A rental firm hires out machines to flood, demolition and training sites. Its customers need to move supplies over soft ground that people should stay off. The firm wants a tracked unmanned ground vehicle that pulls a small trailer, driven by video link. Hirers will bump it, hose it down, park it on slopes and lean on it. One person must be able to change its batteries on site, and a loader crane must lift it level. A latching emergency stop must be within reach of someone standing beside it.

The firm expects to take 300 a year at up to €25,000 each, without the satellite terminal, which it owns.

The maker builds special vehicles. It has machining, sheet-metal, welding, coating and assembly shops, and regular suppliers of castings, forgings, extrusions, plastic and rubber mouldings, springs, composites, electronics and drives.

| Subject | Target or limit |
|---|---|
| Trailer | up to 200 kg |
| Pull at the coupling | 500 N steady, 1,000 N jerk |
| Load on the coupling | 40 kg |
| Speed at steady pull | 6.5 km/h |
| Supply | 48 V, 1,500 W for traction |
| Running time at half power | 2 h |
| Parking with full trailer | 15° slope |
| Length, width, height | 1,200, 950, 1,000 mm |
| Mass | 125 kg |
| Clearance under the body | 160 mm |
| Mean ground pressure, coupling loaded | 10 kPa |
| Sideways push on whatever carries the camera | 200 N |
| Weather | IP65, −10 to 40 °C |
| Trailer coupling | 50 mm ball, ISO 1103, centre 500 ± 30 mm high |
| Front implements | two M12 threads, 164 mm apart |
| Satellite terminal | 314 × 410 mm, removed by hand |

---

**What the trailer does to the robot**

The mass budget is 98.5 kg. With every fastener and cable it may reach 112.5 kg, so I check strength at 112.5 and tipping at 98.5.

- Tipping: the centre of mass is planned 333 mm ahead of the rear ground contact. The nose lifts at 98.5 × 9.81 × 333 / 504 = 638 N on the ball.
- Rear arms: with 500 N of pull and 40 kg on the ball, each carries about 590 N. I allow three times that in a bump.
- Parking: 312.5 kg on 15° needs 312.5 × 9.81 × sin 15° = 793 N.

**Decisions**

1. **The ball stands over the hull, not at the tail.** Its height is fixed, so only its place along the hull is free. At the tail, about 50 mm behind the rear contact, the 40 kg would help to lift the nose, which then rises at 599 N. At x −117 the same load holds the nose down, and the limit is 773 N. The drawbar then sweeps over the deck, so a guard plate stands beside each track.

2. **The hitch post is a folded channel.** The jerk and the ball load give 232 N·m at the deck. A flat plate 190 × 4.76 would reach 323 MPa, close to the yield of S355. Folding the sides back to 48 mm brings it below 50 MPa, also across the lightening window. The post runs down to the floor.

3. **Each track has its motor inside its front drum.** Motors in the hull would need chains and take the electronics' bay. A direct drive needs 33 N·m; a 115 × 25 mm motor gives 4.3, so its stack would be about 200 mm long in a drum of 130. An 8:1 planetary set solves that. Two drives pull 2 × 33 / 0.1063 = 621 N, and 162.5 rpm gives 6.5 km/h.

4. **Software limits the pull.** Both drives at their 80 N·m peak would pull 1,505 N and tip the robot. The vehicle board caps the forward torque at 33 N m a side, allows more only as a difference for turning or, up to 50 N·m a side, to hold the robot as it backs down a slope, and cuts it when the nose rises. It sets the brakes again as soon as the tracks gain speed against the command or beyond it, because on a slope the full trailer can drag the robot back.

5. **Spring-applied brakes sit on the motor shafts.** Ahead of the gears, 8 N·m each is enough: 2 × 8 × 8 / 0.1063 = 1,204 N against 793 N. They nest inside the rotors and add little length.

6. **The drum is held at both ends.** The track tension is estimated at 670 N. On a cantilevered axle it would put 2 × 670 × 0.106 = 142 N·m into a hull side of 2.28 mm sheet. A flanged bracket from the beam holds the outer end. At the hull, a clamp on the axle's flats takes the torque.

7. **Four sprung arms carry eight road wheels.** Fixed wheels would pass every kerb into the camera. The arms give 30 mm of wheel travel and end on polyurethane sleeves. A sprung bell crank with two rollers tensions the track; two jack screws set each idler.

8. **The modules bolt on.** Welding them to the hull would save seven M10 bolts a side, but a bent module would then scrap the hull. Five bolts go to a ledge. Two go to saddles beside the arms, where the side force of a skid turn enters.

9. **Price decides the frame.** At 300 a year I choose cut, folded and welded S355 over castings with their patterns. Drive and idler share shell, inner cover and sprocket. That makes 1,200 sprockets a year, enough for a mould.

10. **The mast bolts to ribbed ears on the hull.** A bare ear of 2.28 mm sheet would reach 602 MPa under half the 200 N push; with its rib it stays near 52. The terminal stands on four magnets.

**Bought parts**

Tracks, motors, gear sets, brakes, controllers, batteries, tow ball, bearings, seals, radio, camera, lamp, switches and the rated lifting spreader.

**Power and leads**

Two 24 V, 40 Ah packs in series feed an 80 A fuse, an isolator, a contactor and two controllers. The stop button opens the contactor and brake supply, and also the controllers' torque-off loop. Motor leads pass through the 12 mm bore of each drive's inner axle. Four mast leads pass one M25 gland and climb the left leg.

**Making**

- Frame plates: laser cut, some folded, welded in jigs and powder coated. Threads and fits are masked.
- Wheels, covers and drum shells: turned 6061, with related seats cut in one chucking.
- Axles and pins: turned C45, ground where bearings or bushes run.
- Sprockets: moulded PA6-GF30, drafted both ways from the middle of the web. Steel sleeves take the bolt clamp.
- Radome: moulded ASA. Battery hoods and terminal cover: vacuum-formed ASA with drafted sides.
- Gaskets: die-cut foam. Standoffs or washers set their squeeze.

**Assembly and service**

1. Weld and coat the hull, beams, arms and mast. Build the drums on their axles.
2. Pin arms and tensioner into each beam, then bolt the module to the hull.
3. Push in the drive, tighten its clamp from below and fit the front bracket. Fit the idler and its bracket.
4. Slide the track on with its spring drawn back, then fit the road wheels.
5. Fit battery trays, electronics and tow ball.
6. Bolt on the equipped mast, then slide the lid in beneath it. Terminal and batteries go last.

A battery comes out after six screws, two wing nuts and two plugs. A track change also means taking off road wheels on that side.

**Check against the brief**

| Target | Verdict |
|---|---|
| 500 N steady pull | to be tested on soft ground and at 40 °C: 621 N at the tracks leaves 121 N for rolling, 8% of the loaded weight; if soft ground takes more, the motors need a higher rated torque |
| 1,000 N jerk | to be tested: the post's channel stays below 50 MPa, but its plate round the ball's bolts and the hull seams need a load test; the jerk also exceeds the 638 N that lifts the nose when nothing weighs on the ball, and the 773 N with 40 kg on it, so the test must show that the nose drops back in both cases, or the drawbar needs a damper |
| 40 kg on the ball | met: at 590 N each, the rear arms should keep about 8° of their 16° of bump travel |
| 6.5 km/h | to be tested: 162.5 rpm gives just 6.5, with nothing left for slip or low packs; if it falls short, the motors need a faster winding |
| 48 V, 1,500 W | met: at rated torque the motors take 2 × 48 × 15 = 1,440 W |
| 2 h at half power | met by new packs in mild weather: 2 × 24 × 40 = 1,920 Wh, and 1,920 / (750 + 102 W for equipment) = 2.25 h; 2 h take 1,704 Wh, or 35.5 Ah, and 30 Ah packs would last only 1.69 h; the wells can't grow between tail and hitch post, but each case holds the 56 round cells of a 40 Ah pack, 21 × 70 mm and 5 Ah each; the maker must still give the packs' capacity at −10 °C and with age; if it is under 35.5 Ah, they need cells of higher capacity |
| Parking on 15° | brakes met; grip and tipping to be tested, also while backing down and when the board sets the brakes on a robot that runs back; uphill the trailer draws 200 × 9.81 × sin 15° = 508 N on the ball and the slope lowers the 638 N limit below that if the centre of mass lies more than 219 mm high, which is likely with the hull's floor at 206; unless its measured height is less, the trailer needs its own brake |
| Size | met: 1,088 × 826 × 888 mm, idlers fully back |
| 125 kg | met by estimate, 98.5 to 112.5 kg; to be weighed |
| 160 mm clearance | met: 203 mm level, 179 with all arms on their bump stops |
| 10 kPa | met: 152.5 × 9.81 / (2 × 0.18 × 0.58) = 7.2 kPa |
| 200 N side push | to be tested: ears and legs bend with less than 60 MPa, but the sheet round their bolts and the mast's upper corners need a load test |
| IP65, −10 to 40 °C | to be tested |
| Ball height | met: 504 mm, 480 to 510 over the arm travel |
| M12 threads | met: two, 2 × 82 = 164 mm apart |
| Terminal removed by hand | to be tested: its four magnets are rated at 250 N each, but the deck is 1.52 mm sheet and the rear pair partly overhangs its edge; the deck must grow under them, then hold and lift-off force be measured |
| Crane, stop, battery change | lift to be tested: four eyes lie round the planned centre of mass, but the slings need a spreader wider than the 423 mm mast deck, so a rated one, not in the model yet, comes with each robot; stop and battery change met: button 665 mm high, packs of 7 kg |
| €25,000 | not costed, which must be done before release; served by the sheet-steel frame and shared drum parts |

Weak spots:

- The full trailer can't be pulled up 15°. Even without rolling resistance, 621 N ends at 11.7°. On a steeper slope it runs back once the brakes are released, until the vehicle board sets them again. To get off the slope the robot must back down on its drives, which takes 793 × 0.1063 / 2 = 42 N·m a side at 15°; the board's 50 lets them slow it as well.
- At rated torque each motor loses about 135 W, and its released brake takes 10 W. At an estimated 1.8 W/K that is 81 K, or 121 °C on a hot day; current is cut back from 120, so the steady pull may sag at 40 °C. Class F windings stand 155 °C, so the cut-back must start at 130, once magnets, Hall board and brake are shown to bear it.
- In a hard reverse turn a front bracket could reach yield if the clamped axle gave it no help. The axle's share must be worked out, then proved by a load test; if it is too small, the 3.04 mm strap must be thicker.
- In a full bump, an inner road wheel overlaps the drum's flange and clears it sideways by only 2 mm. End float, side play and welding tolerance must be added up against that; if they can use it up, the arms must stop sooner.

The later cut-back isn't in the model below: a heat run must first show how hot magnets, Hall board and brake get at 130 °C in the windings. The steady pull at 40 °C stays open until then, so the heat run comes before release. So do the tests of running back, tipping and lifting, because each of these can hurt someone.

design.py (build123d, millimetres) builds the pieces and their assembly, and ends with product, the parts list, where each made piece names the folder of its shop programs. Its other words: bodies: what moves as one, the first standing still; joins: how the copies of a body hold; joints: a tree, each at 0 in the pose drawn; stops: copies that meet at the end of a range; loops: pins that close a linkage; couples: gears, screws, belts and cables; rolls: how it runs on the floor; springs: their two ends; cables: drawn only; order: each copy with the way it comes from, and how far; show: about six seconds of the product at work; along: threaded on before the wire is fixed; carries: the load of its use; yearly: how many are made in a year; spec: the ratings, loads, sizes and flows of such a product; drives: what moves each axis; tools: tool points with their payload. Part 1 of 4:

FILE: design.py
"""Tracked towing robot: two rubber-track modules with drum motors, a welded hull with a tow ball, and a sensor mast."""

import math
from collections import defaultdict

from build123d import *


# x points forward, y to the left, z up. In a track module, s is the distance outward from the track's middle.
# Stock gauges
THIN, WEB, WALL, PLATE, HEAVY, THICK, BLOCK, SLAB = 1.52, 1.9, 2.28, 3.04, 4.76, 6.35, 9.53, 12.7
THIN_R, PLATE_R, HEAVY_R = 2, 3.2, 6  # inner bend radii
CLEAR = {3: 3.4, 4: 4.5, 5: 5.5, 6: 6.6, 8: 9, 10: 11, 12: 13.5, 16: 17.5}  # ISO 273 medium
PITCH = {3: 0.5, 4: 0.7, 5: 0.8, 6: 1, 8: 1.25, 10: 1.5, 12: 1.75, 16: 2, 20: 2.5}
CLINCH_HOLE, STANDOFF_HOLE = 6.4, 4.2  # for M5 clinch nuts and M3 standoffs
WELD_NUT_HOLE = {8: 10.5, 10: 12.5}  # DIN 929: takes the nut's centring collar
BEARING = {6005: (25, 47, 12), 6201: (12, 32, 10), 6203: (17, 40, 12), 6902: (15, 28, 7)}  # ISO 15: bore, outside, width
SEAT_R = {number: outside / 2 - 0.01 for number, (_, outside, _) in BEARING.items()}  # N7
BOND = 0.015  # gap for retaining compound
CIRCLIP = {32: (1.2, 33.7, 1.3, 3.2), 40: (1.75, 42.5, 1.85, 3.9)}  # DIN 472 by bore: thickness, groove, its width, the ring's back

# Axes of a track module, as (x, z); the rear arm mirrors the front one
TRACK_Y = 316
DRIVE = (397, 268)
IDLER = (-DRIVE[0], DRIVE[1])
WHEEL = (290, 106)
PIVOT = (224, 257)
STOP_PIN = (195, 280)
CRANK = (90, 268)
ROLLER = (278, 380)
TRUNNION = (146, 193)
DROOP, BUMP, CRANK_RISE = 6, 16, 8  # degrees; the wheels travel 30
SLIDE_BACK, SLIDE_AHEAD = 37, 3  # idler adjustment

# Track
TRACK_W, BAND_T, TREAD_H, LINKS, TEETH = 180, 8, 18, 36, 10
TREAD_FOOT, TREAD_WAIST, TREAD_WAIST_H, TREAD_TOP = 36, 13, 6, 8  # a bar flares at its foot, which lies in the band
TREAD_FLAT, TREAD_END_H = 20, 2  # its crest is level so far each way, and arches down to the band's edges
BUTTRESS_W, BUTTRESS_TOP = 28, 16  # the block in the middle of each bar
FIN_S, FIN_W = 52, 4  # a small brace on each side of it
BAND_RIBS, BAND_RIB_PITCH, BAND_RIB_H = 6, 6, 0.7  # across the floor of each pocket
LUG_FOOT, LUG_TIP, LUG_H = 28, 10, 26
LUG_S, HORN_S, HORN_H = (13, 37), (53, 61), 20  # the upper rollers run between lug and horn
RAMP_BOW, BROW_BOW, TOP_BOW = 800, 550, 5800  # the stiff belt arches a little between its wheels

# Sprocket, on drive and idler alike: its paddles drive the track's lugs and carry the band, and its ring runs between the lugs
SPROCKET_R, SPROCKET_T, SPROCKET_WALL, SPROCKET_RING_R, SPROCKET_RING_W, SPROCKET_DRAFT = 102.3, 4, 3, 84, 22, 1
PADDLE_S, PADDLE_W, PADDLE_LAND, PADDLE_FOOT_R, PADDLE_FOOT_W, PADDLE_CROWN = 34, 34, 94.5, 84.5, 26, 7
LIMITER = (8.4, 12, SPROCKET_T)  # steel sleeve round each bolt: bore, outside, length

# Beam
BEAM_S, BEAM_X, BEAM_LOW, BEAM_TOP = 60, 252, 242, 298
BEAM_IN = BEAM_S - PLATE
BEAM_LUG = [(-152, BEAM_LOW), (-116, 206), (-82, 208), (-82, BEAM_LOW)]
BEAM_HOLES = [(-31, 279), (31, 279), (0, 256)]
SADDLE_AT = (180, 254)  # the beam is bolted to a saddle beside each swing arm
BEAM_SLOT, BEAM_SLOT_PITCH = (3.2, 12), 52
LEDGE_X, LEDGE_S, LEDGE_BOLTS = 295, -84, (-280, -140, 0, 140, 280)
PAD_X, PAD_END, BRIDGE_X, STRAP_SLOT_X, STRAP_SLOT_S = 162, 285, 42, 240, 50
RIB_H, RIB_APART = 16, 39  # under a pad, on each side of its spring
CROSS_X, CROSS_NOTCH_Z = 165, 268
ANCHOR_X, ANCHOR_LOW, ANCHOR_HOLE = -102, 169, 24
PIN_D, PIN_TAP, PIN_HOLE = 16, 22, 10.5  # ISO 273 fine
FORK_PLAY = 0.25  # a side, for what is slid into a welded fork; the screws draw it shut
SLEEVE_D, SLEEVE_BORE, SLEEVE_L = 26, PIN_D - 0.5, 60

# Bracket round the outer end of a drum
BRACKET_X, BRACKET_KNEE, BRACKET_FLARE, BRACKET_S, BRACKET_CORNER, BRACKET_WALL, BRACKET_END = 172, 258, 296, 92, 357, 374, 442
BRACKET_H, AXLE_S, BRACKET_LIP = 56, 30, 13
BRACKET_HOLE_AT, BRACKET_HOLE = (246, 278), 8
SLOT_W, JACK_OFF, COLLAR_D, COLLAR_L = 16.5, 11, 30, 18

# Swing arm, from its pivot
ARM_AXLE = (WHEEL[0] - PIVOT[0], WHEEL[1] - PIVOT[1])
CHEEK_S, CHEEK_NOSE, CHEEK_HEEL, CHEEK_BOSS, CHEEK_HUB = 46, (73, -26), (-42, -23), 19, 21
WEB_FROM, WEB_TO = 6, 140  # along the cheek's inner edge
TUBE_D, TUBE_L, BUSH_D, AXLE_TUBE_D, AXLE_D = 24, 111, 18, 22, 17
SEAT_X, SEAT_Z, SEAT_L, SPIGOT_D, SPIGOT_H, TENON_D = 40, -45, 36, 17, 9, 8
STOP_W, STOP_REACH = 56, 39
ARM_SPRING = {"wire": 6, "outer": 30, "active_coils": 8.25, "free_length": 91, "fitted_length": BEAM_TOP - PIVOT[1] - SEAT_Z}

# Road wheel and upper roller
WHEEL_R, WHEEL_S, WHEEL_W, WHEEL_HUB_R, WHEEL_HUB_S, WHEEL_DISH_R = 80, 82, 20, 27, 47.5, 53
WHEEL_BEARING_S, WHEEL_POCKET_R, WHEEL_POCKET_DEEP = 53, 76, 15
ROLLER_R, ROLLER_S = 48, (38, 52)
ROLLER_HUB_R, ROLLER_HUB_S, ROLLER_LIP = 20.5, 36.5, 1.5 + FORK_PLAY
ROLLER_AXLE_D, ROLLER_AXLE_L, SPACER_D, SPACER_BORE = 12, 150, 16, 13

# Tensioner
CRANK_S, STRAP_W = 53, 42
CRANK_LUG_R, CRANK_NECK_W, CRANK_NECK_L, CRANK_LUG_LEAN = 18, 27, 28, 12  # the spring's lug hangs almost plumb under the beam
TRUNNION_D, EYE_D, EYE_AHEAD, EYE_BACK, ROD_D, ROD_BORE, ROD_IN = 12, 34, 13, 44, 20, 14, 20
ROD_BUSH_BORE, ROD_BUSH_D, ROD_BUSH_T, ROD_SPACER_D, ROD_SPACER_L = 20.5, 35, 2, 28, 22
RED_SPRING = {"wire": 6, "outer": 35, "active_coils": 16, "free_length": 226, "fitted_length": TRUNNION[0] - EYE_BACK - ANCHOR_X - ROD_BUSH_T}

# Drum, along s
DRUM_R, COVER_R, DRUM_FLANGE_R, DRUM_BORE_R, DRUM_NECK_R = 66, 68, 78, 62.5, 51.5
DRUM_END, DRUM_FLANGE, DRUM_NECK = -94, -84, -21
COVER_FACE, COVER_BOSS_R, COVER_BOSS, INNER_FACE, INNER_BOSS = 13, 30, 27, -98, -103
DRUM_BOLT_R, COVER_SCREW_R, RING_SCREW_R = 58.3, 71.5, 43.5
OUTER_BEARING, INNER_BEARING, JOURNAL_D, ABUTMENT_D, END_FLOAT, DRUM_TAP = 8, -96, 25, 30, 0.5, 12
GROOVE_W, GROOVE_DEEP, OUTER_GROOVE, INNER_GROOVE = 2.65, 1.5, -9, -89  # for 2 mm O-rings

# Motor inside the drive drum, along s
HOUSING_R, HOUSING_FRONT, HOUSING_FLOOR, HOUSING_END = DRUM_BORE_R - 0.4, -24, -29, -83  # the narrow gap passes the heat to the drum
STATOR_D, STACK_L, STACK_FRONT, ROTOR_BORE = 115, 25, -39.5, 72
SHIELD_D, SHIELD_FACE, SHIELD_SCREW_S = 116, -75, -78.5
WIRE_BORE, WIRE_SLOT_W, WIRE_SLOT_DEEP, WIRE_SLOT_R = 12, 16, 5, 46
AXLE_FLATS, AXLE_PILOT_D = 21, JOURNAL_D - 0.1
BRAKE_D, BRAKE_L, BRAKE_SCREW_R, BRAKE_SHAFT_D, SUN_SHAFT_D, FLAT_DEEP = 65, 24, 27.5, 12, 12, 1.5
ROTOR_BEARING, ROTOR_WEB, HUB_BORE = -43, (-50, -44.5), 14
SUN_D, PLANET_D, ANNULUS_D, GEAR_S = 9.6, 33.6, 76.8, (-20, -6)  # pitch circles of 12, 42 and 96 teeth
SUN_SHOULDER, SUN_WEB = GEAR_S[0] - 0.2, 2  # the web joins the sun's pinion to its hub, over the shaft's end
RING_D, CARRIER_D, CARRIER_OUT, CARRIER_SCREW_R, PILOT_D, STUB_PILOT_D, STUB_FLANGE = 95, 72, -2, 27.5, 34, 22, 5

# Hull
HULL_Y, FLOOR_Z, DECK_Z, TAIL_X = 210, 206, 332, -306
HULL_IN, FLOOR_TOP = HULL_Y - WALL, FLOOR_Z + THIN
BROW_X, NOSE_X, NOSE_TOP, NOSE_LOW, CHIN_X, NOSE_LIP = 378, 441, 275, 246, 362, 3
NOSE_BOLT_Y, NOSE_BOLT_Z = 82, 261
FORK_X, FORK_H = -456, 60
GUARD_X, GUARD_TOP, GUARD_SHOULDER = (-90, 14), 441, (34, 6)  # a plate stands behind each track's top run; its top falls toward the front
GUARD_LAP, REAR_EYE, SLING_EYE = 16, (-56, 388), 26
FRONT_EYE, FRONT_EYE_W = (125, 352), 52  # the centre of mass lies between front and rear eyes
SADDLE_X, TORQUE_PLATE_D, TORQUE_PLATE_L, AXLE_HOLE = 20, 44, 12, 27
TORQUE_FLANGE_D, TORQUE_FLANGE_T = 60, 3.5  # spreads the drive axle's bending over the hull's side
SADDLE_BACK = (241, 267)  # its lower and upper edge; the head of the stop pin's bolt lies above it
TOE_ROOT, TOE_TIP = 24, 6  # widths of the saddle's legs, and of the toe under each
RUN_OUT_D, RUN_OUT_L = 26, 2.5  # the torque plate's reamer ends here, short of the axle clamp
CLAMP_R, CLAMP_EAR, CLAMP_SLIT, CLAMP_SCREW_X, PLUG_HOLE = 19, (29, 13), 2, 21, 20
CLAMP_PLAY = 0.3  # over the axle's flats, until the screw draws the jaws shut
BAY_X, BAY_Y = (85, 312), 135
WELL_AT, WELL = (-158, 111), (242, 132)  # one on each side of the tow ball
LID_X, LID_Y, RIM = (62, 334), 160, 24
GASKET_T, GASKET_FITTED, SEAL_T, SEAL_FITTED = 4.5, 3, 1.5, 1  # thick and thin EPDM foam, free and squeezed
PANEL_SEAL, PANEL_SEAL_FITTED, NECK_D = 2, 1.7, 8  # rubber washer under a switch; weld standoff's neck
HOOD_TOP, HOOD_T, HOOD_DRAFT = 398, 3, 6
POST_X, POST_TOP, POST_TOP_Y, POST_SHOULDER, POST_SHOULDER_Y = 41, 452, 59, 412, 82  # the hitch plate narrows from its shoulders to its top
POST_Y, POST_DEEP, POST_WEB_FALL, POST_WINDOW = 95, 48, 36, (150, 104, 16)  # below them its sides are folded back
BULKHEAD_X, BULKHEAD_HOLE_AT, BULKHEAD_WINDOW_AT, BULKHEAD_WINDOW = 21, (120, 276), (170, 269), 46
BALL, BALL_D, BALL_NECK_D = (-117, 504), 50, 29  # ISO 1103
BALL_ARM_D, BALL_ELBOW_Z, BALL_ELBOW_R, BALL_ARM_FALL, BALL_ROOT_X, BALL_ROOT_D = 33, 442, 18, 7, -58, 36
BALL_BOLT_Y, BALL_BOLT_Z, BALL_FLANGE, BALL_FLANGE_Z = 45, 398, 18, (376, 446)
GLAND_AT, GLAND_D, SOCKET_AT, PANEL_HOLE = (165, 184), 25, (80, 294), 22.3  # IEC 60947-5-1 panel hole
MAST_LEADS = [(6, -5.2, 0), (6, 1.4, 0), (3, 6.4, 1.6), (3, 6.4, -1.6)]  # diameter, and place in the bundle
ISOLATOR_AT, ISOLATOR_W, ISOLATOR_H = (240, 122), 68, 47

# Battery and electrics
BATTERY, BATTERY_STUD_X, STRAP_FOOT_X, BATTERY_STRAP_W, PAD_W, BATTERY_PLAY = (186, 124, 147), 99.5, 109, 30, 20, 0.4
BATTERY_SOCKET_AT, BATTERY_SOCKET = (55, 36), (24, 30, 18)
BATTERY_LOOP_AT, BATTERY_LOOP = (-25, 36), (104, 20, 26)
TRAY_X, TRAY_Y = (92, 305), 128
TRAY_STUDS = [(104, -118), (104, 118), (232, -45), (232, 45)]
CONTROLLER_AT, CONTROLLER, CONTROLLER_EARS = [(232, -92), (232, 92)], (116, 68, 42), [(-66, -22), (-66, 22), (66, -22), (66, 22)]
CONTACTOR_AT, CONTACTOR_EARS = (270, 0), [(0, -30), (0, 30)]
FUSE_AT, FUSE_EARS = (196, 0), [(0, -40), (0, 40)]
BRANCH_FUSE_AT, BRANCH_FUSE_EARS = (230, 0), [(0, -24), (0, 24)]
CONVERTER_AT, CONVERTER_EARS = (124, -58), [(0, -40), (0, 40)]
BOARD_AT, BOARD, BOARD_HOLES = (125, 52), (62, 96, 1.6), [(x, y) for x in (-26.5, 26.5) for y in (-43.5, 43.5)]
BOARD_PLUGS = {"supply": (-8, -40), "contactor": (24, -30), "right brake": (24, -16), "left brake": (24, -2), "right CAN": (24, 13), "left CAN": (24, 29),
               "mast": (-3, 41), "stop": (-24, -24)}

# Mast
MAST_TOP, MAST_FRONT, MAST_KNEE, MAST_REAR, MAST_FOOT, MAST_LEG, MAST_FLANGE = 624, 466, 558, -46, 282, 88, 22
MAST_UNDER, MAST_Y = MAST_TOP - THIN, HULL_Y + THIN
EAR_W, EAR_BOLT_Z = 56, (349, 403)  # the legs lap over ears of the hull's sides
EAR_RIB_X, EAR_RIB_W, EAR_RIB_TOP = 272, 30, 414
TIE_HOLES = [((314, 443), (330, 432)), ((368, 508), (384, 497))]
GUSSET_TIP_Z, GUSSET_THROAT, GUSSET_R = 428, (128, 600), 90
KNEE_L = 66
APRON_NOTCH_Y, APRON_NOTCH = 105, (24, 7)
RADOME_AT, RADOME_R, RADOME_MID_R, RADOME_TOP_R, RADOME_H, RADOME_WALL = (361, -95), 103, 97, 85, 263, 3.4
FLUTES, FLUTE_ANGLE, FLUTE_DEEP, FLUTE_Z = 8, 110, 1.7, 145
RADOME_RIM_R, RADOME_SCREW_R = 84, 93
CAMERA_AT, CAMERA, CAMERA_Z = (393, 95), (46, 62, 44), 675
LAMP_AT, LAMP_D, LAMP_L, LAMP_DIP, LAMP_SCREW_Y = (471, 511), 66, 58, 17, 16
LAMP_BRACKET_W, LAMP_FOOT_X = 64, 365
RADIO_X, RADIO_Y, RADIO_H, RADIO_PORT_PITCH = (46, 186), 130, 58, 36
RADIO_EARS = [(x, y) for x in (RADIO_X[0] - 8, RADIO_X[1] + 8) for y in (-115, 115)]
GROMMETS, GROMMET_HOLE = [(335, 95), (222, 60)], 20  # an M12 plug passes
STOP_AT = (300, 150)  # on the mast deck, clear of tracks and drawbar
PANEL, PANEL_AT, PANEL_TILT, PANEL_DRAFT, PANEL_T = (314, 410, 25), (94, 665), 3.6, 14, 2.2
FOOT_X, FOOT_Y, MAGNET_D = (-134, 128), 182, 72  # under the terminal, from its middle

UP = (Align.CENTER, Align.CENTER, Align.MIN)
DOWN = (Align.CENTER, Align.CENTER, Align.MAX)


# ---------------------------------------------------------------- geometry

def polar(r, degrees, about=(0, 0)):
    return about[0] + r * math.cos(math.radians(degrees)), about[1] + r * math.sin(math.radians(degrees))


def heading(a, b):
    return math.degrees(math.atan2(b[1] - a[1], b[0] - a[0]))


def less(a, b):
    return a[0] - b[0], a[1] - b[1]


def circle_of(r, count, first=0):
    return [polar(r, first + k * 360 / count) for k in range(count)]


def symmetric(half):
    """The corners of an outline's right half, followed by those of its left."""
    return half + [(-x, *rest) for x, *rest in reversed(half)]


def chamfered(profile):
    """A lathe profile of (radius, z) corners; a third number is that corner's chamfer."""
    points = []
    for before, corner, after in zip([profile[-1], *profile], profile, [*profile[1:], profile[0]]):
        here = corner[:2]
        points += [polar(corner[2], heading(here, other), here) for other in (before, after)] if len(corner) > 2 else [here]
    return points


def outline(points, plane=Plane.XY):
    """A closed outline; a third number is that corner's radius."""
    with BuildSketch(plane) as sketch:
        with BuildLine():
            Polyline(*[p[:2] for p in points], close=True)
        make_face()
        for x, y, radius in (p for p in points if len(p) > 2):
            fillet(sketch.vertices().sort_by_distance((x, y, 0))[0], radius)
    return sketch.sketch


def lathe_section(profile):
    return outline(chamfered(profile), Plane.XZ)


def folded(points, thickness, radius, plane=Plane.XY):
    """The section of a bent sheet whose middle runs through the points."""
    with BuildSketch(plane) as sketch:
        with BuildLine():
            FilletPolyline(*points, radius=radius + thickness / 2)
        trace(line_width=thickness)
    return sketch.sketch


def holes(places, d, plane=Plane.XY):
    with BuildSketch(plane) as sketch:
        with Locations(*places):
            Circle(d / 2)
    return sketch.sketch


def middle(span):
    return (span[0] + span[1]) / 2


def length(span):
    return span[1] - span[0]


# ---------------------------------------------------------------- track

def bow(first, second, radius):
    """The centre of the arc that holds two (centre, radius) circles on its inside."""
    (a, ra), (b, rb) = first, second
    span, da, db = math.dist(a, b), radius - ra, radius - rb
    return polar(da, heading(a, b) + math.degrees(math.acos((da**2 + span**2 - db**2) / (2 * da * span))), a)


def track_arcs():
    """The belt's middle line, anticlockwise from under the front wheel, as (centre, radius, from, to)."""
    half = BAND_T / 2
    front, rear = (WHEEL, WHEEL_R + half), ((-WHEEL[0], WHEEL[1]), WHEEL_R + half)
    drive, idler = (DRIVE, SPROCKET_R + half), (IDLER, SPROCKET_R + half)
    roller = (ROLLER, ROLLER_R + half)
    chain = [front, (bow(front, drive, RAMP_BOW), RAMP_BOW), drive, (bow(drive, roller, BROW_BOW), BROW_BOW), roller,
             (bow(roller, idler, TOP_BOW), TOP_BOW), idler, (bow(idler, rear, TOP_BOW), TOP_BOW), rear]
    meets = [heading(b[0], a[0]) if b[1] > a[1] else heading(a[0], b[0]) for a, b in zip(chain, chain[1:])]
    angles = [-90, *[(m + 90) % 360 - 90 for m in meets], 270]
    return [(*circle, start, end) for circle, start, end in zip(chain, angles, angles[1:])]


ARCS = track_arcs()
ARC_STARTS = [sum(r * math.radians(end - start) for _, r, start, end in ARCS[:k]) for k in range(len(ARCS) + 1)]
TRACK_L = ARC_STARTS[-1] + 2 * WHEEL[0]
TRACK_PITCH = TRACK_L / LINKS
FIRST_POCKET = ARC_STARTS[2] + ARCS[2][1] * math.radians(180 / TEETH - ARCS[2][2])  # a bar lies straight ahead of the drive
IDLER_TURN = ARCS[6][2] - 90 + math.degrees((FIRST_POCKET - ARC_STARTS[6]) % TRACK_PITCH / ARCS[6][1])  # from upright to the idler's first paddle


def on_track(run):
    """The place so far along the belt's middle line, with Y pointing outward."""
    run %= TRACK_L
    for (centre, r, start, _), begin, end in zip(ARCS, ARC_STARTS, ARC_STARTS[1:]):
        if run <= end:
            angle = start + math.degrees((run - begin) / r)
            return Location(polar(r, angle, centre), angle - 90)
    return Location((run - ARC_STARTS[-1] - WHEEL[0], WHEEL[1] - ARCS[0][1]), 180)


def tread_crown():
    """A bar as seen along the track."""
    top, end = BAND_T / 2 + TREAD_H, BAND_T / 2 + TREAD_END_H
    edge = TRACK_W / 2
    with BuildSketch(Plane.ZY) as crown:
        with BuildLine():
            Polyline((-edge, end), (-edge, 0), (edge, 0), (edge, end))
            Line((-TREAD_FLAT, top), (TREAD_FLAT, top))
            for side in (-1, 1):
                TangentArc((side * TREAD_FLAT, top), (side * edge, end), tangent=(side, 0))
        make_face()
    return crown.sketch


def track_link():
    """One arched tread bar with its buttress and fins, and the drive lugs and guide horns behind it."""
    face, top = BAND_T / 2, BAND_T / 2 + TREAD_H
    foot, waist, crest = (TREAD_FOOT / 2, 1), (TREAD_WAIST / 2, face + TREAD_WAIST_H), (TREAD_TOP / 2, top)
    with BuildPart() as link:
        extrude(outline(symmetric([foot, waist, crest])), amount=TRACK_W / 2, both=True)
        extrude(outline(symmetric([foot, (BUTTRESS_TOP / 2, top)])), amount=BUTTRESS_W / 2, both=True)
        for side in (-1, 1):
            extrude(outline(symmetric([foot, crest]), Plane.XY.offset(side * FIN_S)), amount=-side * FIN_W, dir=(0, 0, 1))
        extrude(tread_crown(), amount=TREAD_FOOT, both=True, mode=Mode.INTERSECT)
        for span, high in ((LUG_S, LUG_H), (HORN_S, HORN_H)):
            tooth = symmetric([(LUG_FOOT / 2, 0), (LUG_FOOT / 2, 2 - face), (LUG_TIP / 2, -face - high)])
            for side in (-1, 1):
                extrude(outline(tooth, Plane.XY.offset(side * middle(span))), amount=length(span) / 2, both=True)
    return link.part


def ribbed_pocket(run):
    """The corners of the band's outer face between two bars."""
    return [(on_track(run + (k - BAND_RIBS) * BAND_RIB_PITCH / 2) * Pos(0, BAND_T / 2 + k % 2 * BAND_RIB_H)).position for k in range(2 * BAND_RIBS + 1)]


def make_track():
    link, pockets = track_link(), [FIRST_POCKET + k * TRACK_PITCH for k in range(LINKS)]
    with BuildPart() as track:
        with BuildSketch():
            Polygon(*[corner for run in pockets for corner in ribbed_pocket(run)], align=None)
            with BuildLine():
                for centre, r, start, end in ARCS:
                    CenterArc(centre, r - BAND_T / 2, start, end - start)
                Line(*[polar(ARCS[k][1] - BAND_T / 2, 270, ARCS[k][0]) for k in (-1, 0)])
            make_face(mode=Mode.SUBTRACT)
        extrude(amount=TRACK_W / 2, both=True)
        with Locations(*[on_track(run + TRACK_PITCH / 2) for run in pockets]):
            add(link)
        split(bisect_by=Plane.XZ, keep=Keep.BOTTOM)  # the bars flatten on the ground
    return track.part


# ---------------------------------------------------------------- beam and brackets

PIN_HOLES = [CRANK, *[(end * x, z) for end in (-1, 1) for x, z in (PIVOT, STOP_PIN)]]
SADDLE_HOLES = [(end * SADDLE_AT[0], SADDLE_AT[1]) for end in (-1, 1)]
SPRING_X = PIVOT[0] + SEAT_X


def make_beam_side():
    nose = [(BEAM_X, BEAM_LOW, 6), (PAD_END, BEAM_TOP - RIB_H), (PAD_END, BEAM_TOP)]  # behind the bracket
    with BuildPart() as side:
        extrude(outline([BEAM_LUG[0], (*BEAM_LUG[1], 4), (*BEAM_LUG[2], 4), (*BEAM_LUG[3], 3), *nose, *[(-x, *rest) for x, *rest in reversed(nose)]]),
                amount=PLATE, dir=(0, 0, 1))
        for places, d in ((PIN_HOLES, PIN_HOLE), (BEAM_HOLES, CLEAR[10]), (SADDLE_HOLES, WELD_NUT_HOLE[10])):
            extrude(holes(places, d), amount=PLATE, mode=Mode.SUBTRACT)
        with BuildSketch(), Locations((0, BEAM_HOLES[0][1])), GridLocations(BEAM_SLOT_PITCH, 0, 3, 1):
            Rectangle(*BEAM_SLOT)
        extrude(amount=PLATE, mode=Mode.SUBTRACT)
    return side.part


def make_beam_top():
    """Drawn in (x, s): a strip on the hull's ledge, a bridge, and a pad over each arm spring."""
    inner, edge = HULL_Y - TRACK_Y + 2, BEAM_S - 1
    half = [(BRIDGE_X, edge), (BRIDGE_X, -BEAM_IN - 0.5, 3), (STRAP_SLOT_X, -BEAM_IN - 0.5), (STRAP_SLOT_X, -STRAP_SLOT_S), (PAD_X, -STRAP_SLOT_S, 3),
            (PAD_X, STRAP_SLOT_S, 3), (STRAP_SLOT_X, STRAP_SLOT_S), (STRAP_SLOT_X, edge), (PAD_END, edge, 3), (PAD_END, -BEAM_IN), (LEDGE_X, LEDGE_S + 14),
            (LEDGE_X, inner, 6)]
    with BuildPart() as top:
        extrude(outline(symmetric(half)), amount=PLATE, dir=(0, 0, 1))
        extrude(holes([(x, LEDGE_S) for x in LEDGE_BOLTS], CLEAR[10]), amount=PLATE, mode=Mode.SUBTRACT)
        extrude(holes([(-SPRING_X, 0), (SPRING_X, 0)], TENON_D + 0.2), amount=PLATE, mode=Mode.SUBTRACT)
    return top.part


def make_cross_plate():
    half = [(BEAM_IN, BEAM_LOW), (BEAM_IN, CROSS_NOTCH_Z), (STRAP_SLOT_S, CROSS_NOTCH_Z), (STRAP_SLOT_S, BEAM_TOP)]
    with BuildPart() as plate:
        extrude(outline(symmetric(half)), amount=THIN, dir=(0, 0, 1))
    return plate.part


def make_pad_rib():
    with BuildPart() as rib:
        Box(2 * BEAM_IN, RIB_H, WALL, align=UP)
    return rib.part


def make_spring_anchor():
    half = [(24, ANCHOR_LOW, 10), (BEAM_IN, BEAM_LUG[2][1] + 2), (BEAM_IN, CROSS_NOTCH_Z)]
    with BuildPart() as anchor:
        extrude(outline(symmetric(half)), amount=HEAVY, dir=(0, 0, 1))
        extrude(holes([(0, TRUNNION[1])], ANCHOR_HOLE), amount=HEAVY, mode=Mode.SUBTRACT)
        extrude(holes([(0, BEAM_LOW - 4)], 36), amount=HEAVY, mode=Mode.SUBTRACT)  # lightening hole
    return anchor.part


STRAP_LINE = [(BRACKET_X, BEAM_S + PLATE / 2), (BRACKET_KNEE, BEAM_S + PLATE / 2), (BRACKET_FLARE, BRACKET_S), (BRACKET_CORNER, BRACKET_S),
              (BRACKET_WALL, BRACKET_S - BRACKET_WALL + BRACKET_CORNER), (BRACKET_WALL, AXLE_S + PLATE / 2), (BRACKET_END, AXLE_S + PLATE / 2)]
JACK_S = AXLE_S + PLATE + JACK_OFF


STRAP_FACE = Plane.XZ.offset(-BEAM_S + 2)


def forked_strap(hand, axle_x, axle_z):
    """Drawn in (x, s), about the drive axle's height. Hand 1 serves the left front and right rear."""
    with BuildPart() as strap:
        extrude(folded(STRAP_LINE, PLATE, PLATE_R), amount=BRACKET_H / 2, both=True)
        extrude(holes([(x, hand * (z - DRIVE[1])) for x, z in (PIVOT, STOP_PIN)], CLEAR[10], STRAP_FACE), amount=-3 * PLATE, mode=Mode.SUBTRACT)
        with BuildSketch(Plane.XZ.offset(-AXLE_S)):  # open dropout for the axle
            with Locations((BRACKET_END, hand * (axle_z - DRIVE[1]))):
                SlotCenterToCenter(2 * (BRACKET_END - axle_x), SLOT_W)
        extrude(amount=-PLATE, mode=Mode.SUBTRACT)
    return strap.part


def make_bracket_strap(hand=1):
    with BuildPart() as strap:
        add(forked_strap(hand, DRIVE[0] - 1, DRIVE[1]))
        extrude(holes([(BRACKET_HOLE_AT[0], hand * (BRACKET_HOLE_AT[1] - DRIVE[1]))], BRACKET_HOLE, STRAP_FACE), amount=-3 * PLATE, mode=Mode.SUBTRACT)
    return strap.part


def make_mirrored_bracket_strap():
    return make_bracket_strap(-1)


def make_idler_strap(hand=1):
    with BuildPart() as strap:
        add(forked_strap(hand, -IDLER[0] - SLIDE_AHEAD, IDLER[1]))
        extrude(holes([(JACK_S, hand * (IDLER[1] - DRIVE[1]))], WELD_NUT_HOLE[8], Plane.YZ.offset(BRACKET_WALL)), amount=PLATE, both=True,
                mode=Mode.SUBTRACT)  # for the jack screw
    return strap.part


def make_mirrored_idler_strap():
    return make_idler_strap(-1)


def make_bracket_flange():
    out, corner = BRACKET_S + 4, BRACKET_S - BRACKET_WALL + BRACKET_CORNER
    with BuildPart() as flange:
        extrude(outline([(BRACKET_X, BEAM_S + 0.5), (BRACKET_X, BEAM_S + 5), (BRACKET_FLARE - 1, out, 20), (BRACKET_CORNER + 2, out, 8),
                         (BRACKET_WALL + 4, corner + 2, 8), (BRACKET_WALL + 4, AXLE_S + 14, 8), (BRACKET_END - 10, AXLE_S + 6), (BRACKET_END - 10, AXLE_S - 1),
                         (BRACKET_WALL - 1, AXLE_S - 1, 3), (BRACKET_WALL - BRACKET_LIP, PADDLE_S + 16, 8),
                         (BRACKET_WALL - BRACKET_LIP, BRACKET_S - BRACKET_LIP, 20), (BRACKET_FLARE + 5, BRACKET_S - BRACKET_LIP, 20),
                         (BRACKET_KNEE + 15, BEAM_S + 0.5, 10)]), amount=WALL, dir=(0, 0, 1))
    return flange.part


PIN_END = BEAM_IN - FORK_PLAY
PIN_PROFILE = [(0, -PIN_END), (PIN_D / 2 - 0.02, -PIN_END, 0.6), (PIN_D / 2 - 0.02, PIN_END, 0.6), (0, PIN_END)]


def drilled_ends(end, d, deep):
    """A tapped hole in each end of a pin, with the drill's run-out and point."""
    core, floor = (d - PITCH[d]) / 2, end - deep - 3 * PITCH[d]
    hole = [(0, end), (d / 2, end), (d / 2, end - deep), (core, end - deep), (core, floor), (0, floor - core * math.tan(math.radians(20)))]
    return [lathe_section([(r, way * z) for r, z in hole]) for way in (-1, 1)]


def make_pivot_pin():
    with BuildPart() as pin:
        revolve(lathe_section(PIN_PROFILE), Axis.Z)
        for hole in drilled_ends(PIN_END, 10, PIN_TAP):
            revolve(hole, Axis.Z, mode=Mode.SUBTRACT)
    return pin.part


def make_stop_sleeve():
    with BuildPart() as sleeve:
        Cylinder(SLEEVE_D / 2, SLEEVE_L)
        Hole(SLEEVE_BORE / 2)
    return sleeve.part


# ---------------------------------------------------------------- swing arm

ARM_EDGE = heading(CHEEK_HEEL, ARM_AXLE) - math.degrees(math.asin(CHEEK_HUB / math.dist(CHEEK_HEEL, ARM_AXLE)))  # the cheek's inner edge
STOP_SPREAD = math.degrees(math.asin((SLEEVE_D + THICK) / 2 / math.dist(PIVOT, STOP_PIN)))
STOP_ANGLES = (heading(PIVOT, STOP_PIN) - STOP_SPREAD - BUMP, heading(PIVOT, STOP_PIN) + STOP_SPREAD + DROOP)
CHEEK_IN = CHEEK_S - PLATE


def make_arm_cheek():
    nose = heading(CHEEK_NOSE, ARM_AXLE) + math.degrees(math.asin(CHEEK_HUB / math.dist(CHEEK_NOSE, ARM_AXLE)))
    back = heading(CHEEK_NOSE, (0, 0)) - math.degrees(math.asin(CHEEK_BOSS / math.hypot(*CHEEK_NOSE)))
    heel = heading(CHEEK_HEEL, (0, 0)) + math.degrees(math.asin(CHEEK_BOSS / math.hypot(*CHEEK_HEEL)))
    with BuildPart() as cheek:
        with BuildSketch() as sketch:
            Polygon(CHEEK_HEEL, polar(CHEEK_HUB, ARM_EDGE - 90, ARM_AXLE), polar(CHEEK_HUB, nose + 90, ARM_AXLE), CHEEK_NOSE,
                    polar(CHEEK_BOSS, back - 90), polar(CHEEK_BOSS, heel + 90), align=None)
            Circle(CHEEK_BOSS)
            with Locations(ARM_AXLE):
                Circle(CHEEK_HUB)
            fillet([sketch.vertices().sort_by_distance((*p, 0))[0] for p in (CHEEK_HEEL, CHEEK_NOSE)], 5)
            Circle(TUBE_D / 2 + 0.1, mode=Mode.SUBTRACT)
            with Locations(ARM_AXLE):
                Circle(AXLE_TUBE_D / 2 + 0.1, mode=Mode.SUBTRACT)
        extrude(amount=PLATE)
    return cheek.part


def make_arm_web():
    with BuildPart() as web:
        Box(WEB_TO - WEB_FROM, 2 * CHEEK_IN, THIN, align=UP)
    return web.part


def make_spring_seat():
    with BuildPart() as seat:
        Box(SEAT_L, 2 * CHEEK_IN, HEAVY, align=UP)
        Hole(TENON_D / 2 + 0.1)
    return seat.part


def make_stop_plate():
    with BuildPart() as plate:
        extrude(outline([(TUBE_D / 2, -STOP_W / 2), (STOP_REACH, -STOP_W / 2, 3), (STOP_REACH, STOP_W / 2, 3), (TUBE_D / 2, STOP_W / 2)]), amount=THICK,
                dir=(0, 0, 1))
    return plate.part


SPIGOT_PROFILE = [(0, -PLATE), (TENON_D / 2, -PLATE, 0.5), (TENON_D / 2, 0), (SPIGOT_D / 2, 0), (SPIGOT_D / 2, SPIGOT_H, 2), (0, SPIGOT_H)]
PIVOT_TUBE_PROFILE = [(BUSH_D / 2, -TUBE_L / 2, 0.5), (TUBE_D / 2, -TUBE_L / 2), (TUBE_D / 2, TUBE_L / 2), (BUSH_D / 2, TUBE_L / 2, 0.5)]
AXLE_BORE = AXLE_D + 0.03
AXLE_TUBE_PROFILE = [(AXLE_BORE / 2, -WHEEL_BEARING_S, 0.5), (AXLE_TUBE_D / 2, -WHEEL_BEARING_S), (AXLE_TUBE_D / 2, WHEEL_BEARING_S),
                     (AXLE_BORE / 2, WHEEL_BEARING_S, 0.5)]


def turned(profile):
    with BuildPart() as piece:
        revolve(lathe_section(profile), Axis.Z)
    return piece.part


def make_spring_spigot():
    return turned(SPIGOT_PROFILE)


def make_pivot_tube():
    return turned(PIVOT_TUBE_PROFILE)


def make_axle_tube():
    return turned(AXLE_TUBE_PROFILE)


def coil_spring(sizes):
    with BuildPart() as spring:
        Cylinder(sizes["outer"] / 2, sizes["fitted_length"], align=UP)
        Hole(sizes["outer"] / 2 - sizes["wire"])
    return spring.part


def make_arm_spring():
    return coil_spring(ARM_SPRING)


def make_track_spring():
    return coil_spring(RED_SPRING)


# ---------------------------------------------------------------- wheels

def threaded_end(d, shoulder, tip):
    """Profile corners from a shoulder to the tip: a relief, then the thread with its lead-in."""
    pitch = PITCH[d]
    way, root, relief = math.copysign(1, tip - shoulder), d / 2 - 0.75 * pitch, 2 * pitch
    return [(root, shoulder), (root, shoulder + way * relief), (d / 2, shoulder + way * relief), (d / 2, tip, 0.7 * pitch)]


def both_ends(half):
    return [(0, -half[-1][1]), *[(r, -z, *rest) for r, z, *rest in reversed(half)], *half, (0, half[-1][1])]


def circlip_groove(number, at):
    """Profile corners of the groove that ends at a bearing's face."""
    _, groove, slot, _ = CIRCLIP[BEARING[number][1]]
    return [(SEAT_R[number], at), (groove / 2, at), (groove / 2, at - slot), (SEAT_R[number], at - slot)]


WHEEL_LIP = WHEEL_BEARING_S + 2 * BEARING[6203][2]
WHEEL_PROFILE = [(SEAT_R[6203], WHEEL_HUB_S, 0.6), (WHEEL_HUB_R, WHEEL_HUB_S, 1), (WHEEL_HUB_R, WHEEL_S - WHEEL_W), (WHEEL_R, WHEEL_S - WHEEL_W, 1.5),
                 (WHEEL_R, WHEEL_S, 1.5), (WHEEL_DISH_R + 1, WHEEL_S), (WHEEL_DISH_R, WHEEL_S - 1), (24, WHEEL_S - 1), (22, WHEEL_S - 3), (17.5, WHEEL_S - 3),
                 (17.5, WHEEL_LIP), (SEAT_R[6203], WHEEL_LIP), *circlip_groove(6203, WHEEL_BEARING_S)]
WHEEL_AXLE_END = WHEEL_LIP + 20
WHEEL_AXLE_PROFILE = both_ends([(AXLE_D / 2, WHEEL_LIP - 1.5, 0.6), *threaded_end(12, WHEEL_LIP - 1.5, WHEEL_AXLE_END)])
ROLLER_BEARING_S = ROLLER_S[1] - ROLLER_LIP - BEARING[6201][2]
ROLLER_PROFILE = [(SEAT_R[6201], ROLLER_HUB_S, 0.5), (ROLLER_HUB_R, ROLLER_HUB_S, 0.5), (ROLLER_HUB_R, ROLLER_S[0]), (ROLLER_R, ROLLER_S[0], 1.5),
                  (ROLLER_R, ROLLER_S[1], 1), (13.5, ROLLER_S[1]), (13.5, ROLLER_S[1] - ROLLER_LIP), (SEAT_R[6201], ROLLER_S[1] - ROLLER_LIP),
                  *circlip_groove(6201, ROLLER_BEARING_S)]
ROLLER_AXLE_PROFILE = both_ends([(ROLLER_AXLE_D / 2, ROLLER_AXLE_L / 2, 1.2)])


def make_road_wheel():
    with BuildPart() as wheel:
        revolve(lathe_section(WHEEL_PROFILE), Axis.Z)
        with BuildSketch(Plane.XY.offset(WHEEL_S - WHEEL_W)):  # lightening pocket in the inner face
            Circle(WHEEL_POCKET_R)
            Circle(WHEEL_HUB_R + 1, mode=Mode.SUBTRACT)
        extrude(amount=WHEEL_POCKET_DEEP, mode=Mode.SUBTRACT)
    return wheel.part


def make_wheel_axle():
    return turned(WHEEL_AXLE_PROFILE)


def make_upper_roller():
    return turned(ROLLER_PROFILE)


def make_roller_axle():
    return turned(ROLLER_AXLE_PROFILE)


def spacer_profile(long):
    return [(SPACER_BORE / 2, -long / 2), (SPACER_D / 2, -long / 2), (SPACER_D / 2, long / 2), (SPACER_BORE / 2, long / 2)]


def make_roller_spacer():
    return turned(spacer_profile(2 * ROLLER_BEARING_S))


# ---------------------------------------------------------------- tensioner

STRAP_END, LEG_END = less(ROLLER, CRANK), less(TRUNNION, CRANK)
CRANK_FALL = heading(CRANK, ROLLER) - heading(CRANK, STOP_PIN) - math.degrees(math.asin((STRAP_W + PIN_D) / 2 / math.dist(CRANK, STOP_PIN)))
RAISED_TRUNNION = polar(math.hypot(*LEG_END), heading(CRANK, TRUNNION) + CRANK_RISE, CRANK)
ANCHOR_BACK = (ANCHOR_X - HEAVY, TRUNNION[1])
# From the trunnion: where the spacer meets the anchor. The shank is plain up to there; behind it the nuts can draw the spring back
ROD_STOP = math.dist(RAISED_TRUNNION, ANCHOR_BACK) + ROD_SPACER_D / 2 * math.tan(math.radians(heading(ANCHOR_BACK, RAISED_TRUNNION)))
ROD_FROM, ROD_TO, ROD_THREAD = EYE_BACK - ROD_IN, 308, 44
ROD_PROFILE = [(ROD_BORE / 2, ROD_FROM), (ROD_D / 2, ROD_FROM, 1.7), (ROD_D / 2, ROD_TO, 1.7), (ROD_BORE / 2, ROD_TO)]
EYE_PROFILE = [(0, -EYE_AHEAD), (EYE_D / 2, -EYE_AHEAD, 3), (EYE_D / 2, EYE_BACK), (0, EYE_BACK)]
TRUNNION_END, TRUNNION_TAP = CRANK_S - FORK_PLAY, 16
TRUNNION_PROFILE = both_ends([(TRUNNION_D / 2 - 0.03, TRUNNION_END, 0.5)])
EYE_SPACER_L = TRUNNION_END - EYE_D / 2 - 0.4
ROD_BUSH_PROFILE = [(ROD_BUSH_BORE / 2, -HEAVY + 0.3, 0.5), (ANCHOR_HOLE / 2 - 0.1, -HEAVY + 0.3, 0.4), (ANCHOR_HOLE / 2 - 0.1, 0), (ROD_BUSH_D / 2, 0),
                    (ROD_BUSH_D / 2, ROD_BUSH_T), (ROD_BUSH_BORE / 2, ROD_BUSH_T, 0.5)]
ROD_SPACER_BORE = ROD_D + 2
ROD_SPACER_PROFILE = [(ROD_SPACER_BORE / 2, 0), (ROD_SPACER_D / 2, 0), (ROD_SPACER_D / 2, ROD_SPACER_L), (ROD_SPACER_BORE / 2, ROD_SPACER_L)]


def make_crank():
    """The roller's strap, a web behind the beam's side, and the spring's short lug with its neck and round eye."""
    up = 90 + CRANK_LUG_LEAN
    rear, front = (polar(CRANK_NECK_W / 2, up + way * 90, LEG_END) for way in (1, -1))
    throat = polar(CRANK_NECK_L, up, rear)
    shoulder = polar(CRANK_NECK_L, up + CRANK_LUG_LEAN, throat)
    with BuildPart() as crank:
        with BuildSketch() as sketch:
            SlotCenterPoint((STRAP_END[0] / 2, STRAP_END[1] / 2), STRAP_END, STRAP_W)
            Polygon((0, 0), (0, -STRAP_W / 2), shoulder, throat, rear, front, polar(math.hypot(*LEG_END), up, front), align=None)
            with Locations(LEG_END):
                Circle(CRANK_LUG_R)
            fillet([v for v in sketch.vertices() if STRAP_W / 2 < v.X < LEG_END[0] + CRANK_NECK_W / 2], 10)
            Circle(TUBE_D / 2 + 0.1, mode=Mode.SUBTRACT)
        extrude(amount=PLATE)
        extrude(holes([STRAP_END], ROLLER_AXLE_D + 0.3), amount=PLATE, mode=Mode.SUBTRACT)
        extrude(holes([LEG_END], CLEAR[8] - 0.5), amount=PLATE, mode=Mode.SUBTRACT)
    return crank.part


def make_trunnion_pin():
    with BuildPart() as pin:
        revolve(lathe_section(TRUNNION_PROFILE), Axis.Z)
        for hole in drilled_ends(TRUNNION_END, 8, TRUNNION_TAP):
            revolve(hole, Axis.Z, mode=Mode.SUBTRACT)
    return pin.part


def make_rod_eye():
    with BuildPart() as eye:
        revolve(lathe_section(EYE_PROFILE), Axis.Z)
        revolve(drilled_ends(EYE_BACK, ROD_D, ROD_IN + 2)[1], Axis.Z, mode=Mode.SUBTRACT)
        extrude(holes([(0, 0)], TRUNNION_D, Plane.XZ), amount=EYE_D, both=True, mode=Mode.SUBTRACT)
    return eye.part


def make_guide_rod():
    return turned(ROD_PROFILE)


def make_rod_bush():
    """The spring stands on its flange and keeps it in the anchor."""
    return turned(ROD_BUSH_PROFILE)


def make_rod_spacer():
    return turned(ROD_SPACER_PROFILE)


def make_eye_spacer():
    return turned(spacer_profile(EYE_SPACER_L))


# ---------------------------------------------------------------- drum, shared by drive and idler

HULL_S = HULL_Y - TRACK_Y
DRUM_BOLTS, COVER_SCREWS, RING_SCREWS = circle_of(DRUM_BOLT_R, 4, 45), circle_of(COVER_SCREW_R, 6), circle_of(RING_SCREW_R, 6)
SPIGOT_END, OUTER_LIP = -14, OUTER_BEARING + BEARING[6005][2]
SHAFT_SEAL_R = 20  # DIN 3760, 25 x 40 x 7
SUPPORT_WASHER = (17, 30, 2)  # spreads an axle's shoulder over the edges of its slot
SHOULDERS = (HULL_S + SUPPORT_WASHER[2], AXLE_S - SUPPORT_WASHER[2])


def o_ring_seat(r, at):
    return [(r, at - GROOVE_W / 2), (r - GROOVE_DEEP, at - GROOVE_W / 2), (r - GROOVE_DEEP, at + GROOVE_W / 2), (r, at + GROOVE_W / 2)]


def outer_journal(end):
    """From the outer bearing's abutment to the tip of the M16 thread."""
    return [(ABUTMENT_D / 2, ABUTMENT_S), (JOURNAL_D / 2, ABUTMENT_S), (JOURNAL_D / 2, SHOULDERS[1], 0.6), (8, SHOULDERS[1]), (8, end, 1.4), (0, end)]


SHELL_PROFILE = [(DRUM_BORE_R, DRUM_END, 1), (DRUM_FLANGE_R, DRUM_END, 0.5), (DRUM_FLANGE_R, DRUM_FLANGE, 1), (DRUM_R, DRUM_FLANGE),
                 (DRUM_R, -SPROCKET_T / 2, 0.5), (DRUM_NECK_R, -SPROCKET_T / 2, 1), (DRUM_NECK_R, DRUM_NECK), (DRUM_BORE_R, DRUM_NECK)]
INNER_COVER_PROFILE = [(SHAFT_SEAL_R, INNER_BOSS, 0.5), (COVER_BOSS_R, INNER_BOSS), (COVER_BOSS_R + 5, INNER_FACE), (DRUM_FLANGE_R, INNER_FACE, 1.5),
                       (DRUM_FLANGE_R, DRUM_END), (DRUM_BORE_R - 0.03, DRUM_END), *o_ring_seat(DRUM_BORE_R - 0.03, INNER_GROOVE),
                       (DRUM_BORE_R - 0.03, DRUM_FLANGE, 0.8), (SEAT_R[6005], DRUM_FLANGE, 0.5), (SEAT_R[6005], INNER_BEARING), (SHAFT_SEAL_R, INNER_BEARING)]
INNER_POCKET, INNER_POCKET_DEEP = (30, 56), 10
OUTER_COVER_PROFILE = [(RING_D / 2, SPIGOT_END, 0.5), (DRUM_NECK_R - 0.03, SPIGOT_END, 0.8), *o_ring_seat(DRUM_NECK_R - 0.03, OUTER_GROOVE),
                       (DRUM_NECK_R - 0.03, SPROCKET_T / 2), (COVER_R, SPROCKET_T / 2), (COVER_R, COVER_FACE, 1), (COVER_BOSS_R, COVER_FACE),
                       (COVER_BOSS_R, COVER_BOSS, 3), (SHAFT_SEAL_R, COVER_BOSS, 0.5), (SHAFT_SEAL_R, OUTER_LIP), (SEAT_R[6005], OUTER_LIP),
                       (SEAT_R[6005], STUB_FLANGE + 1.5, 0.5), (CARRIER_D / 2 + 3, STUB_FLANGE + 1.5), (CARRIER_D / 2 + 3, GEAR_S[1]), (RING_D / 2, GEAR_S[1])]
AXLE_END, ABUTMENT_S = AXLE_S + 46, OUTER_BEARING - END_FLOAT
IDLER_AXLE_PROFILE = [(0, HULL_S + AXLE_S - AXLE_END), (8, HULL_S + AXLE_S - AXLE_END, 1.4), (8, SHOULDERS[0]), (JOURNAL_D / 2, SHOULDERS[0], 0.6),
                      (JOURNAL_D / 2, DRUM_FLANGE), (ABUTMENT_D / 2, DRUM_FLANGE), *outer_journal(AXLE_END)]
IDLER_THREAD = 27

COLLAR_PROFILE = [(SLOT_W / 2, 0), (COLLAR_D / 2, 0, 0.5), (COLLAR_D / 2, COLLAR_L, 0.5), (SLOT_W / 2, COLLAR_L)]


def make_drum_shell():
    with BuildPart() as shell:
        revolve(lathe_section(SHELL_PROFILE), Axis.Z)
        with Locations(*[(x, y, -SPROCKET_T / 2) for x, y in DRUM_BOLTS]):  # blind, so that water doesn't pass the O-ring
            Hole(8 / 2, DRUM_TAP)
            Hole((8 - PITCH[8]) / 2, DRUM_TAP + 2 * PITCH[8])
        extrude(holes(COVER_SCREWS, 5, Plane.XY.offset(DRUM_END)), amount=DRUM_FLANGE - DRUM_END, mode=Mode.SUBTRACT)
    return shell.part


def make_inner_cover():
    with BuildPart() as cover:
        revolve(lathe_section(INNER_COVER_PROFILE), Axis.Z)
        with BuildSketch(Plane.XY.offset(DRUM_FLANGE)):  # lightening pocket
            Circle(INNER_POCKET[1])
            Circle(INNER_POCKET[0], mode=Mode.SUBTRACT)
        extrude(amount=-INNER_POCKET_DEEP, mode=Mode.SUBTRACT)
        extrude(holes(COVER_SCREWS, CLEAR[5], Plane.XY.offset(INNER_FACE)), amount=DRUM_END - INNER_FACE, mode=Mode.SUBTRACT)
    return cover.part


def make_idler_cover():
    with BuildPart() as cover:
        revolve(lathe_section(OUTER_COVER_PROFILE), Axis.Z)
        extrude(holes(DRUM_BOLTS, CLEAR[8], Plane.XY.offset(SPROCKET_T / 2)), amount=COVER_FACE, mode=Mode.SUBTRACT)
    return cover.part


def make_drive_cover():
    with BuildPart() as cover:
        add(make_idler_cover())
        extrude(holes(RING_SCREWS, CLEAR[4], Plane.XY.offset(GEAR_S[1])), amount=COVER_FACE - GEAR_S[1], mode=Mode.SUBTRACT)
    return cover.part


def paddle_block(z, inset, taper):
    """Drafted from that level outward, with round corners and a crown on the sprocket's circle."""
    crown = math.radians(PADDLE_CROWN)
    ridge = SPROCKET_R / math.cos(crown)
    half = [(PADDLE_FOOT_R, PADDLE_FOOT_W / 2), (PADDLE_LAND, PADDLE_W / 2), (ridge - PADDLE_W / 2 * math.tan(crown), PADDLE_W / 2)]
    with BuildPart() as block:
        with BuildSketch(Plane.XY.offset(z)):
            Polygon(*[(x, -y) for x, y in half], (ridge, 0), *reversed(half), align=None)
            if inset:
                offset(amount=-inset, kind=Kind.INTERSECTION)
        extrude(amount=PADDLE_S)
        draft(block.faces().filter_by(Plane.XY, reverse=True), Plane.XY.offset(z), taper)
        upright_edges = lambda: block.edges().filter_by(Plane.XY, reverse=True)
        fillet(upright_edges().sort_by(Axis.X)[:-1], SPROCKET_WALL + 1 - inset)
        fillet(upright_edges().sort_by(Axis.X)[-1], SPROCKET_R - inset)
    return block.part


def sprocket_cog():
    """One paddle, from the parting face outward; it is cored down to the web."""
    skin, core = paddle_block(0, 0, SPROCKET_DRAFT), paddle_block(SPROCKET_WALL / 2, SPROCKET_WALL, -SPROCKET_DRAFT)
    with BuildPart() as cog:
        add(skin)
        add(core, mode=Mode.SUBTRACT)
        fillet(cog.edges().filter_by_position(Axis.Z, SPROCKET_WALL / 2, SPROCKET_WALL / 2).filter_by(Plane.XY), 0.8)
    return cog.part


def make_sprocket():
    """Open between the paddles down to its ring, so that mud falls out."""
    inner, outer, lean = SPROCKET_RING_R, SPROCKET_RING_R + SPROCKET_WALL, SPROCKET_RING_W / 2 * math.tan(math.radians(SPROCKET_DRAFT))
    bore, web, cog = DRUM_NECK_R + 0.15, SPROCKET_T / 2, sprocket_cog()
    with BuildPart() as sprocket:
        revolve(outline([(bore, 0), (outer, 0), (outer - lean, SPROCKET_RING_W / 2), (inner + lean, SPROCKET_RING_W / 2), (inner, SPROCKET_WALL / 2, 0.8),
                         (COVER_R + 1, web), (bore, web)], Plane.XZ), Axis.Z)
        with PolarLocations(0, TEETH):
            add(cog)
        with BuildSketch(), PolarLocations(DRUM_BOLT_R, len(DRUM_BOLTS), 45):  # keyholes for the bolts' sleeves, which take the clamp and the torque
            Circle(LIMITER[1] / 2 - 0.02)
            Rectangle(LIMITER[1], 6, align=(Align.MAX, Align.CENTER))
        extrude(amount=web, mode=Mode.SUBTRACT)
        mirror(about=Plane.XY)
    return sprocket.part


def make_idler_axle():
    return turned(IDLER_AXLE_PROFILE)


def make_axle_collar():
    return turned(COLLAR_PROFILE)


# ---------------------------------------------------------------- motor

CARRIER_SCREWS, BRAKE_SCREWS, SHIELD_SCREWS = circle_of(CARRIER_SCREW_R, 3, 60), circle_of(BRAKE_SCREW_R, 3), range(30, 360, 60)
CLAMP_S = HULL_S - WALL - TORQUE_PLATE_L - SLAB  # the axle clamp's inner face
FLATS_END, AXLE_GROOVE = CLAMP_S + SLAB + 0.5, HULL_S - WALL - 5
STATOR_AXLE_END, SHIELD_TAP = CLAMP_S - 1.5, 8
SHIELD_WINDOWS, SHIELD_WINDOW_D = [polar(42, a) for a in (0, 60, 120, 240, 300)], 20
STUB_END = AXLE_S + 28
HOUSING_PROFILE = [(SHIELD_D / 2, HOUSING_END, 0.4), (HOUSING_R, HOUSING_END), (HOUSING_R, HOUSING_FRONT, 1), (PILOT_D / 2, HOUSING_FRONT),
                   (PILOT_D / 2, HOUSING_FLOOR, 0.5), (STATOR_D / 2 - 2, HOUSING_FLOOR), (STATOR_D / 2 - 2, STACK_FRONT), (STATOR_D / 2 + 0.03, STACK_FRONT),
                   (STATOR_D / 2 + 0.03, SHIELD_FACE), (SHIELD_D / 2, SHIELD_FACE)]
SLEEVE_FLANGE = HOUSING_FLOOR - 6
ROTOR_JOURNAL_R, SLEEVE_R = BEARING[6902][0] / 2 - BOND, BEARING[6902][1] / 2 + BOND
SLEEVE_PROFILE = [(SLEEVE_R, ROTOR_BEARING, 0.5), (18, ROTOR_BEARING, 0.5), (18, SLEEVE_FLANGE), (CARRIER_D / 2, SLEEVE_FLANGE), (CARRIER_D / 2, HOUSING_FLOOR),
                  (PILOT_D / 2 - 0.02, HOUSING_FLOOR), (PILOT_D / 2 - 0.02, HOUSING_FRONT + 2, 0.5), (13, HOUSING_FRONT + 2), (13, HOUSING_FLOOR),
                  (SLEEVE_R, HOUSING_FLOOR)]
RING_FRONT, RING_BACK = STACK_FRONT + 2, STACK_FRONT - STACK_L - 2  # ends of the magnet ring
HUB_PROFILE = [(ROTOR_BORE / 2 - 2.5, RING_BACK), (ROTOR_BORE / 2 - 0.02, RING_BACK, 0.5), (ROTOR_BORE / 2 - 0.02, RING_FRONT),
               (ROTOR_BORE / 2 + 2, RING_FRONT), (ROTOR_BORE / 2 + 2, RING_FRONT + 1.5), (ROTOR_BORE / 2 - 2.5, RING_FRONT + 1.5),
               (ROTOR_BORE / 2 - 2.5, ROTOR_WEB[1]), (HUB_BORE / 2, ROTOR_WEB[1], 0.4), (HUB_BORE / 2, ROTOR_WEB[0]), (ROTOR_BORE / 2 - 2.5, ROTOR_WEB[0])]
SHAFT_ENDS = (SHIELD_FACE + 8, SUN_SHOULDER - SUN_WEB)
KNURL_D = HUB_BORE + 0.05  # the hub is pressed over a knurl, and holds when it is hot
SUN_SEAT_D = SUN_SHAFT_D + 0.03  # ground; the sun is pressed on, so that its flat never works to and fro
SHAFT_PROFILE = [(0, SHAFT_ENDS[0]), (BRAKE_SHAFT_D / 2 - 0.02, SHAFT_ENDS[0], 0.5), (BRAKE_SHAFT_D / 2 - 0.02, ROTOR_WEB[0] - 1),
                 (KNURL_D / 2, ROTOR_WEB[0] - 1, 0.5), (KNURL_D / 2, ROTOR_WEB[1]), (9, ROTOR_WEB[1]), (9, ROTOR_BEARING), (ROTOR_JOURNAL_R, ROTOR_BEARING),
                 (ROTOR_JOURNAL_R, HOUSING_FLOOR, 0.5), (SUN_SEAT_D / 2, HOUSING_FLOOR), (SUN_SEAT_D / 2, SHAFT_ENDS[1], 0.5), (0, SHAFT_ENDS[1])]
SHAFT_FLATS = [(BRAKE_SHAFT_D / 2 - FLAT_DEEP, SHAFT_ENDS[0], ROTOR_WEB[0] - 2),
               (SUN_SHAFT_D / 2 - FLAT_DEEP, SHAFT_ENDS[1], HOUSING_FLOOR + 0.5)]  # from the axis, tip, root
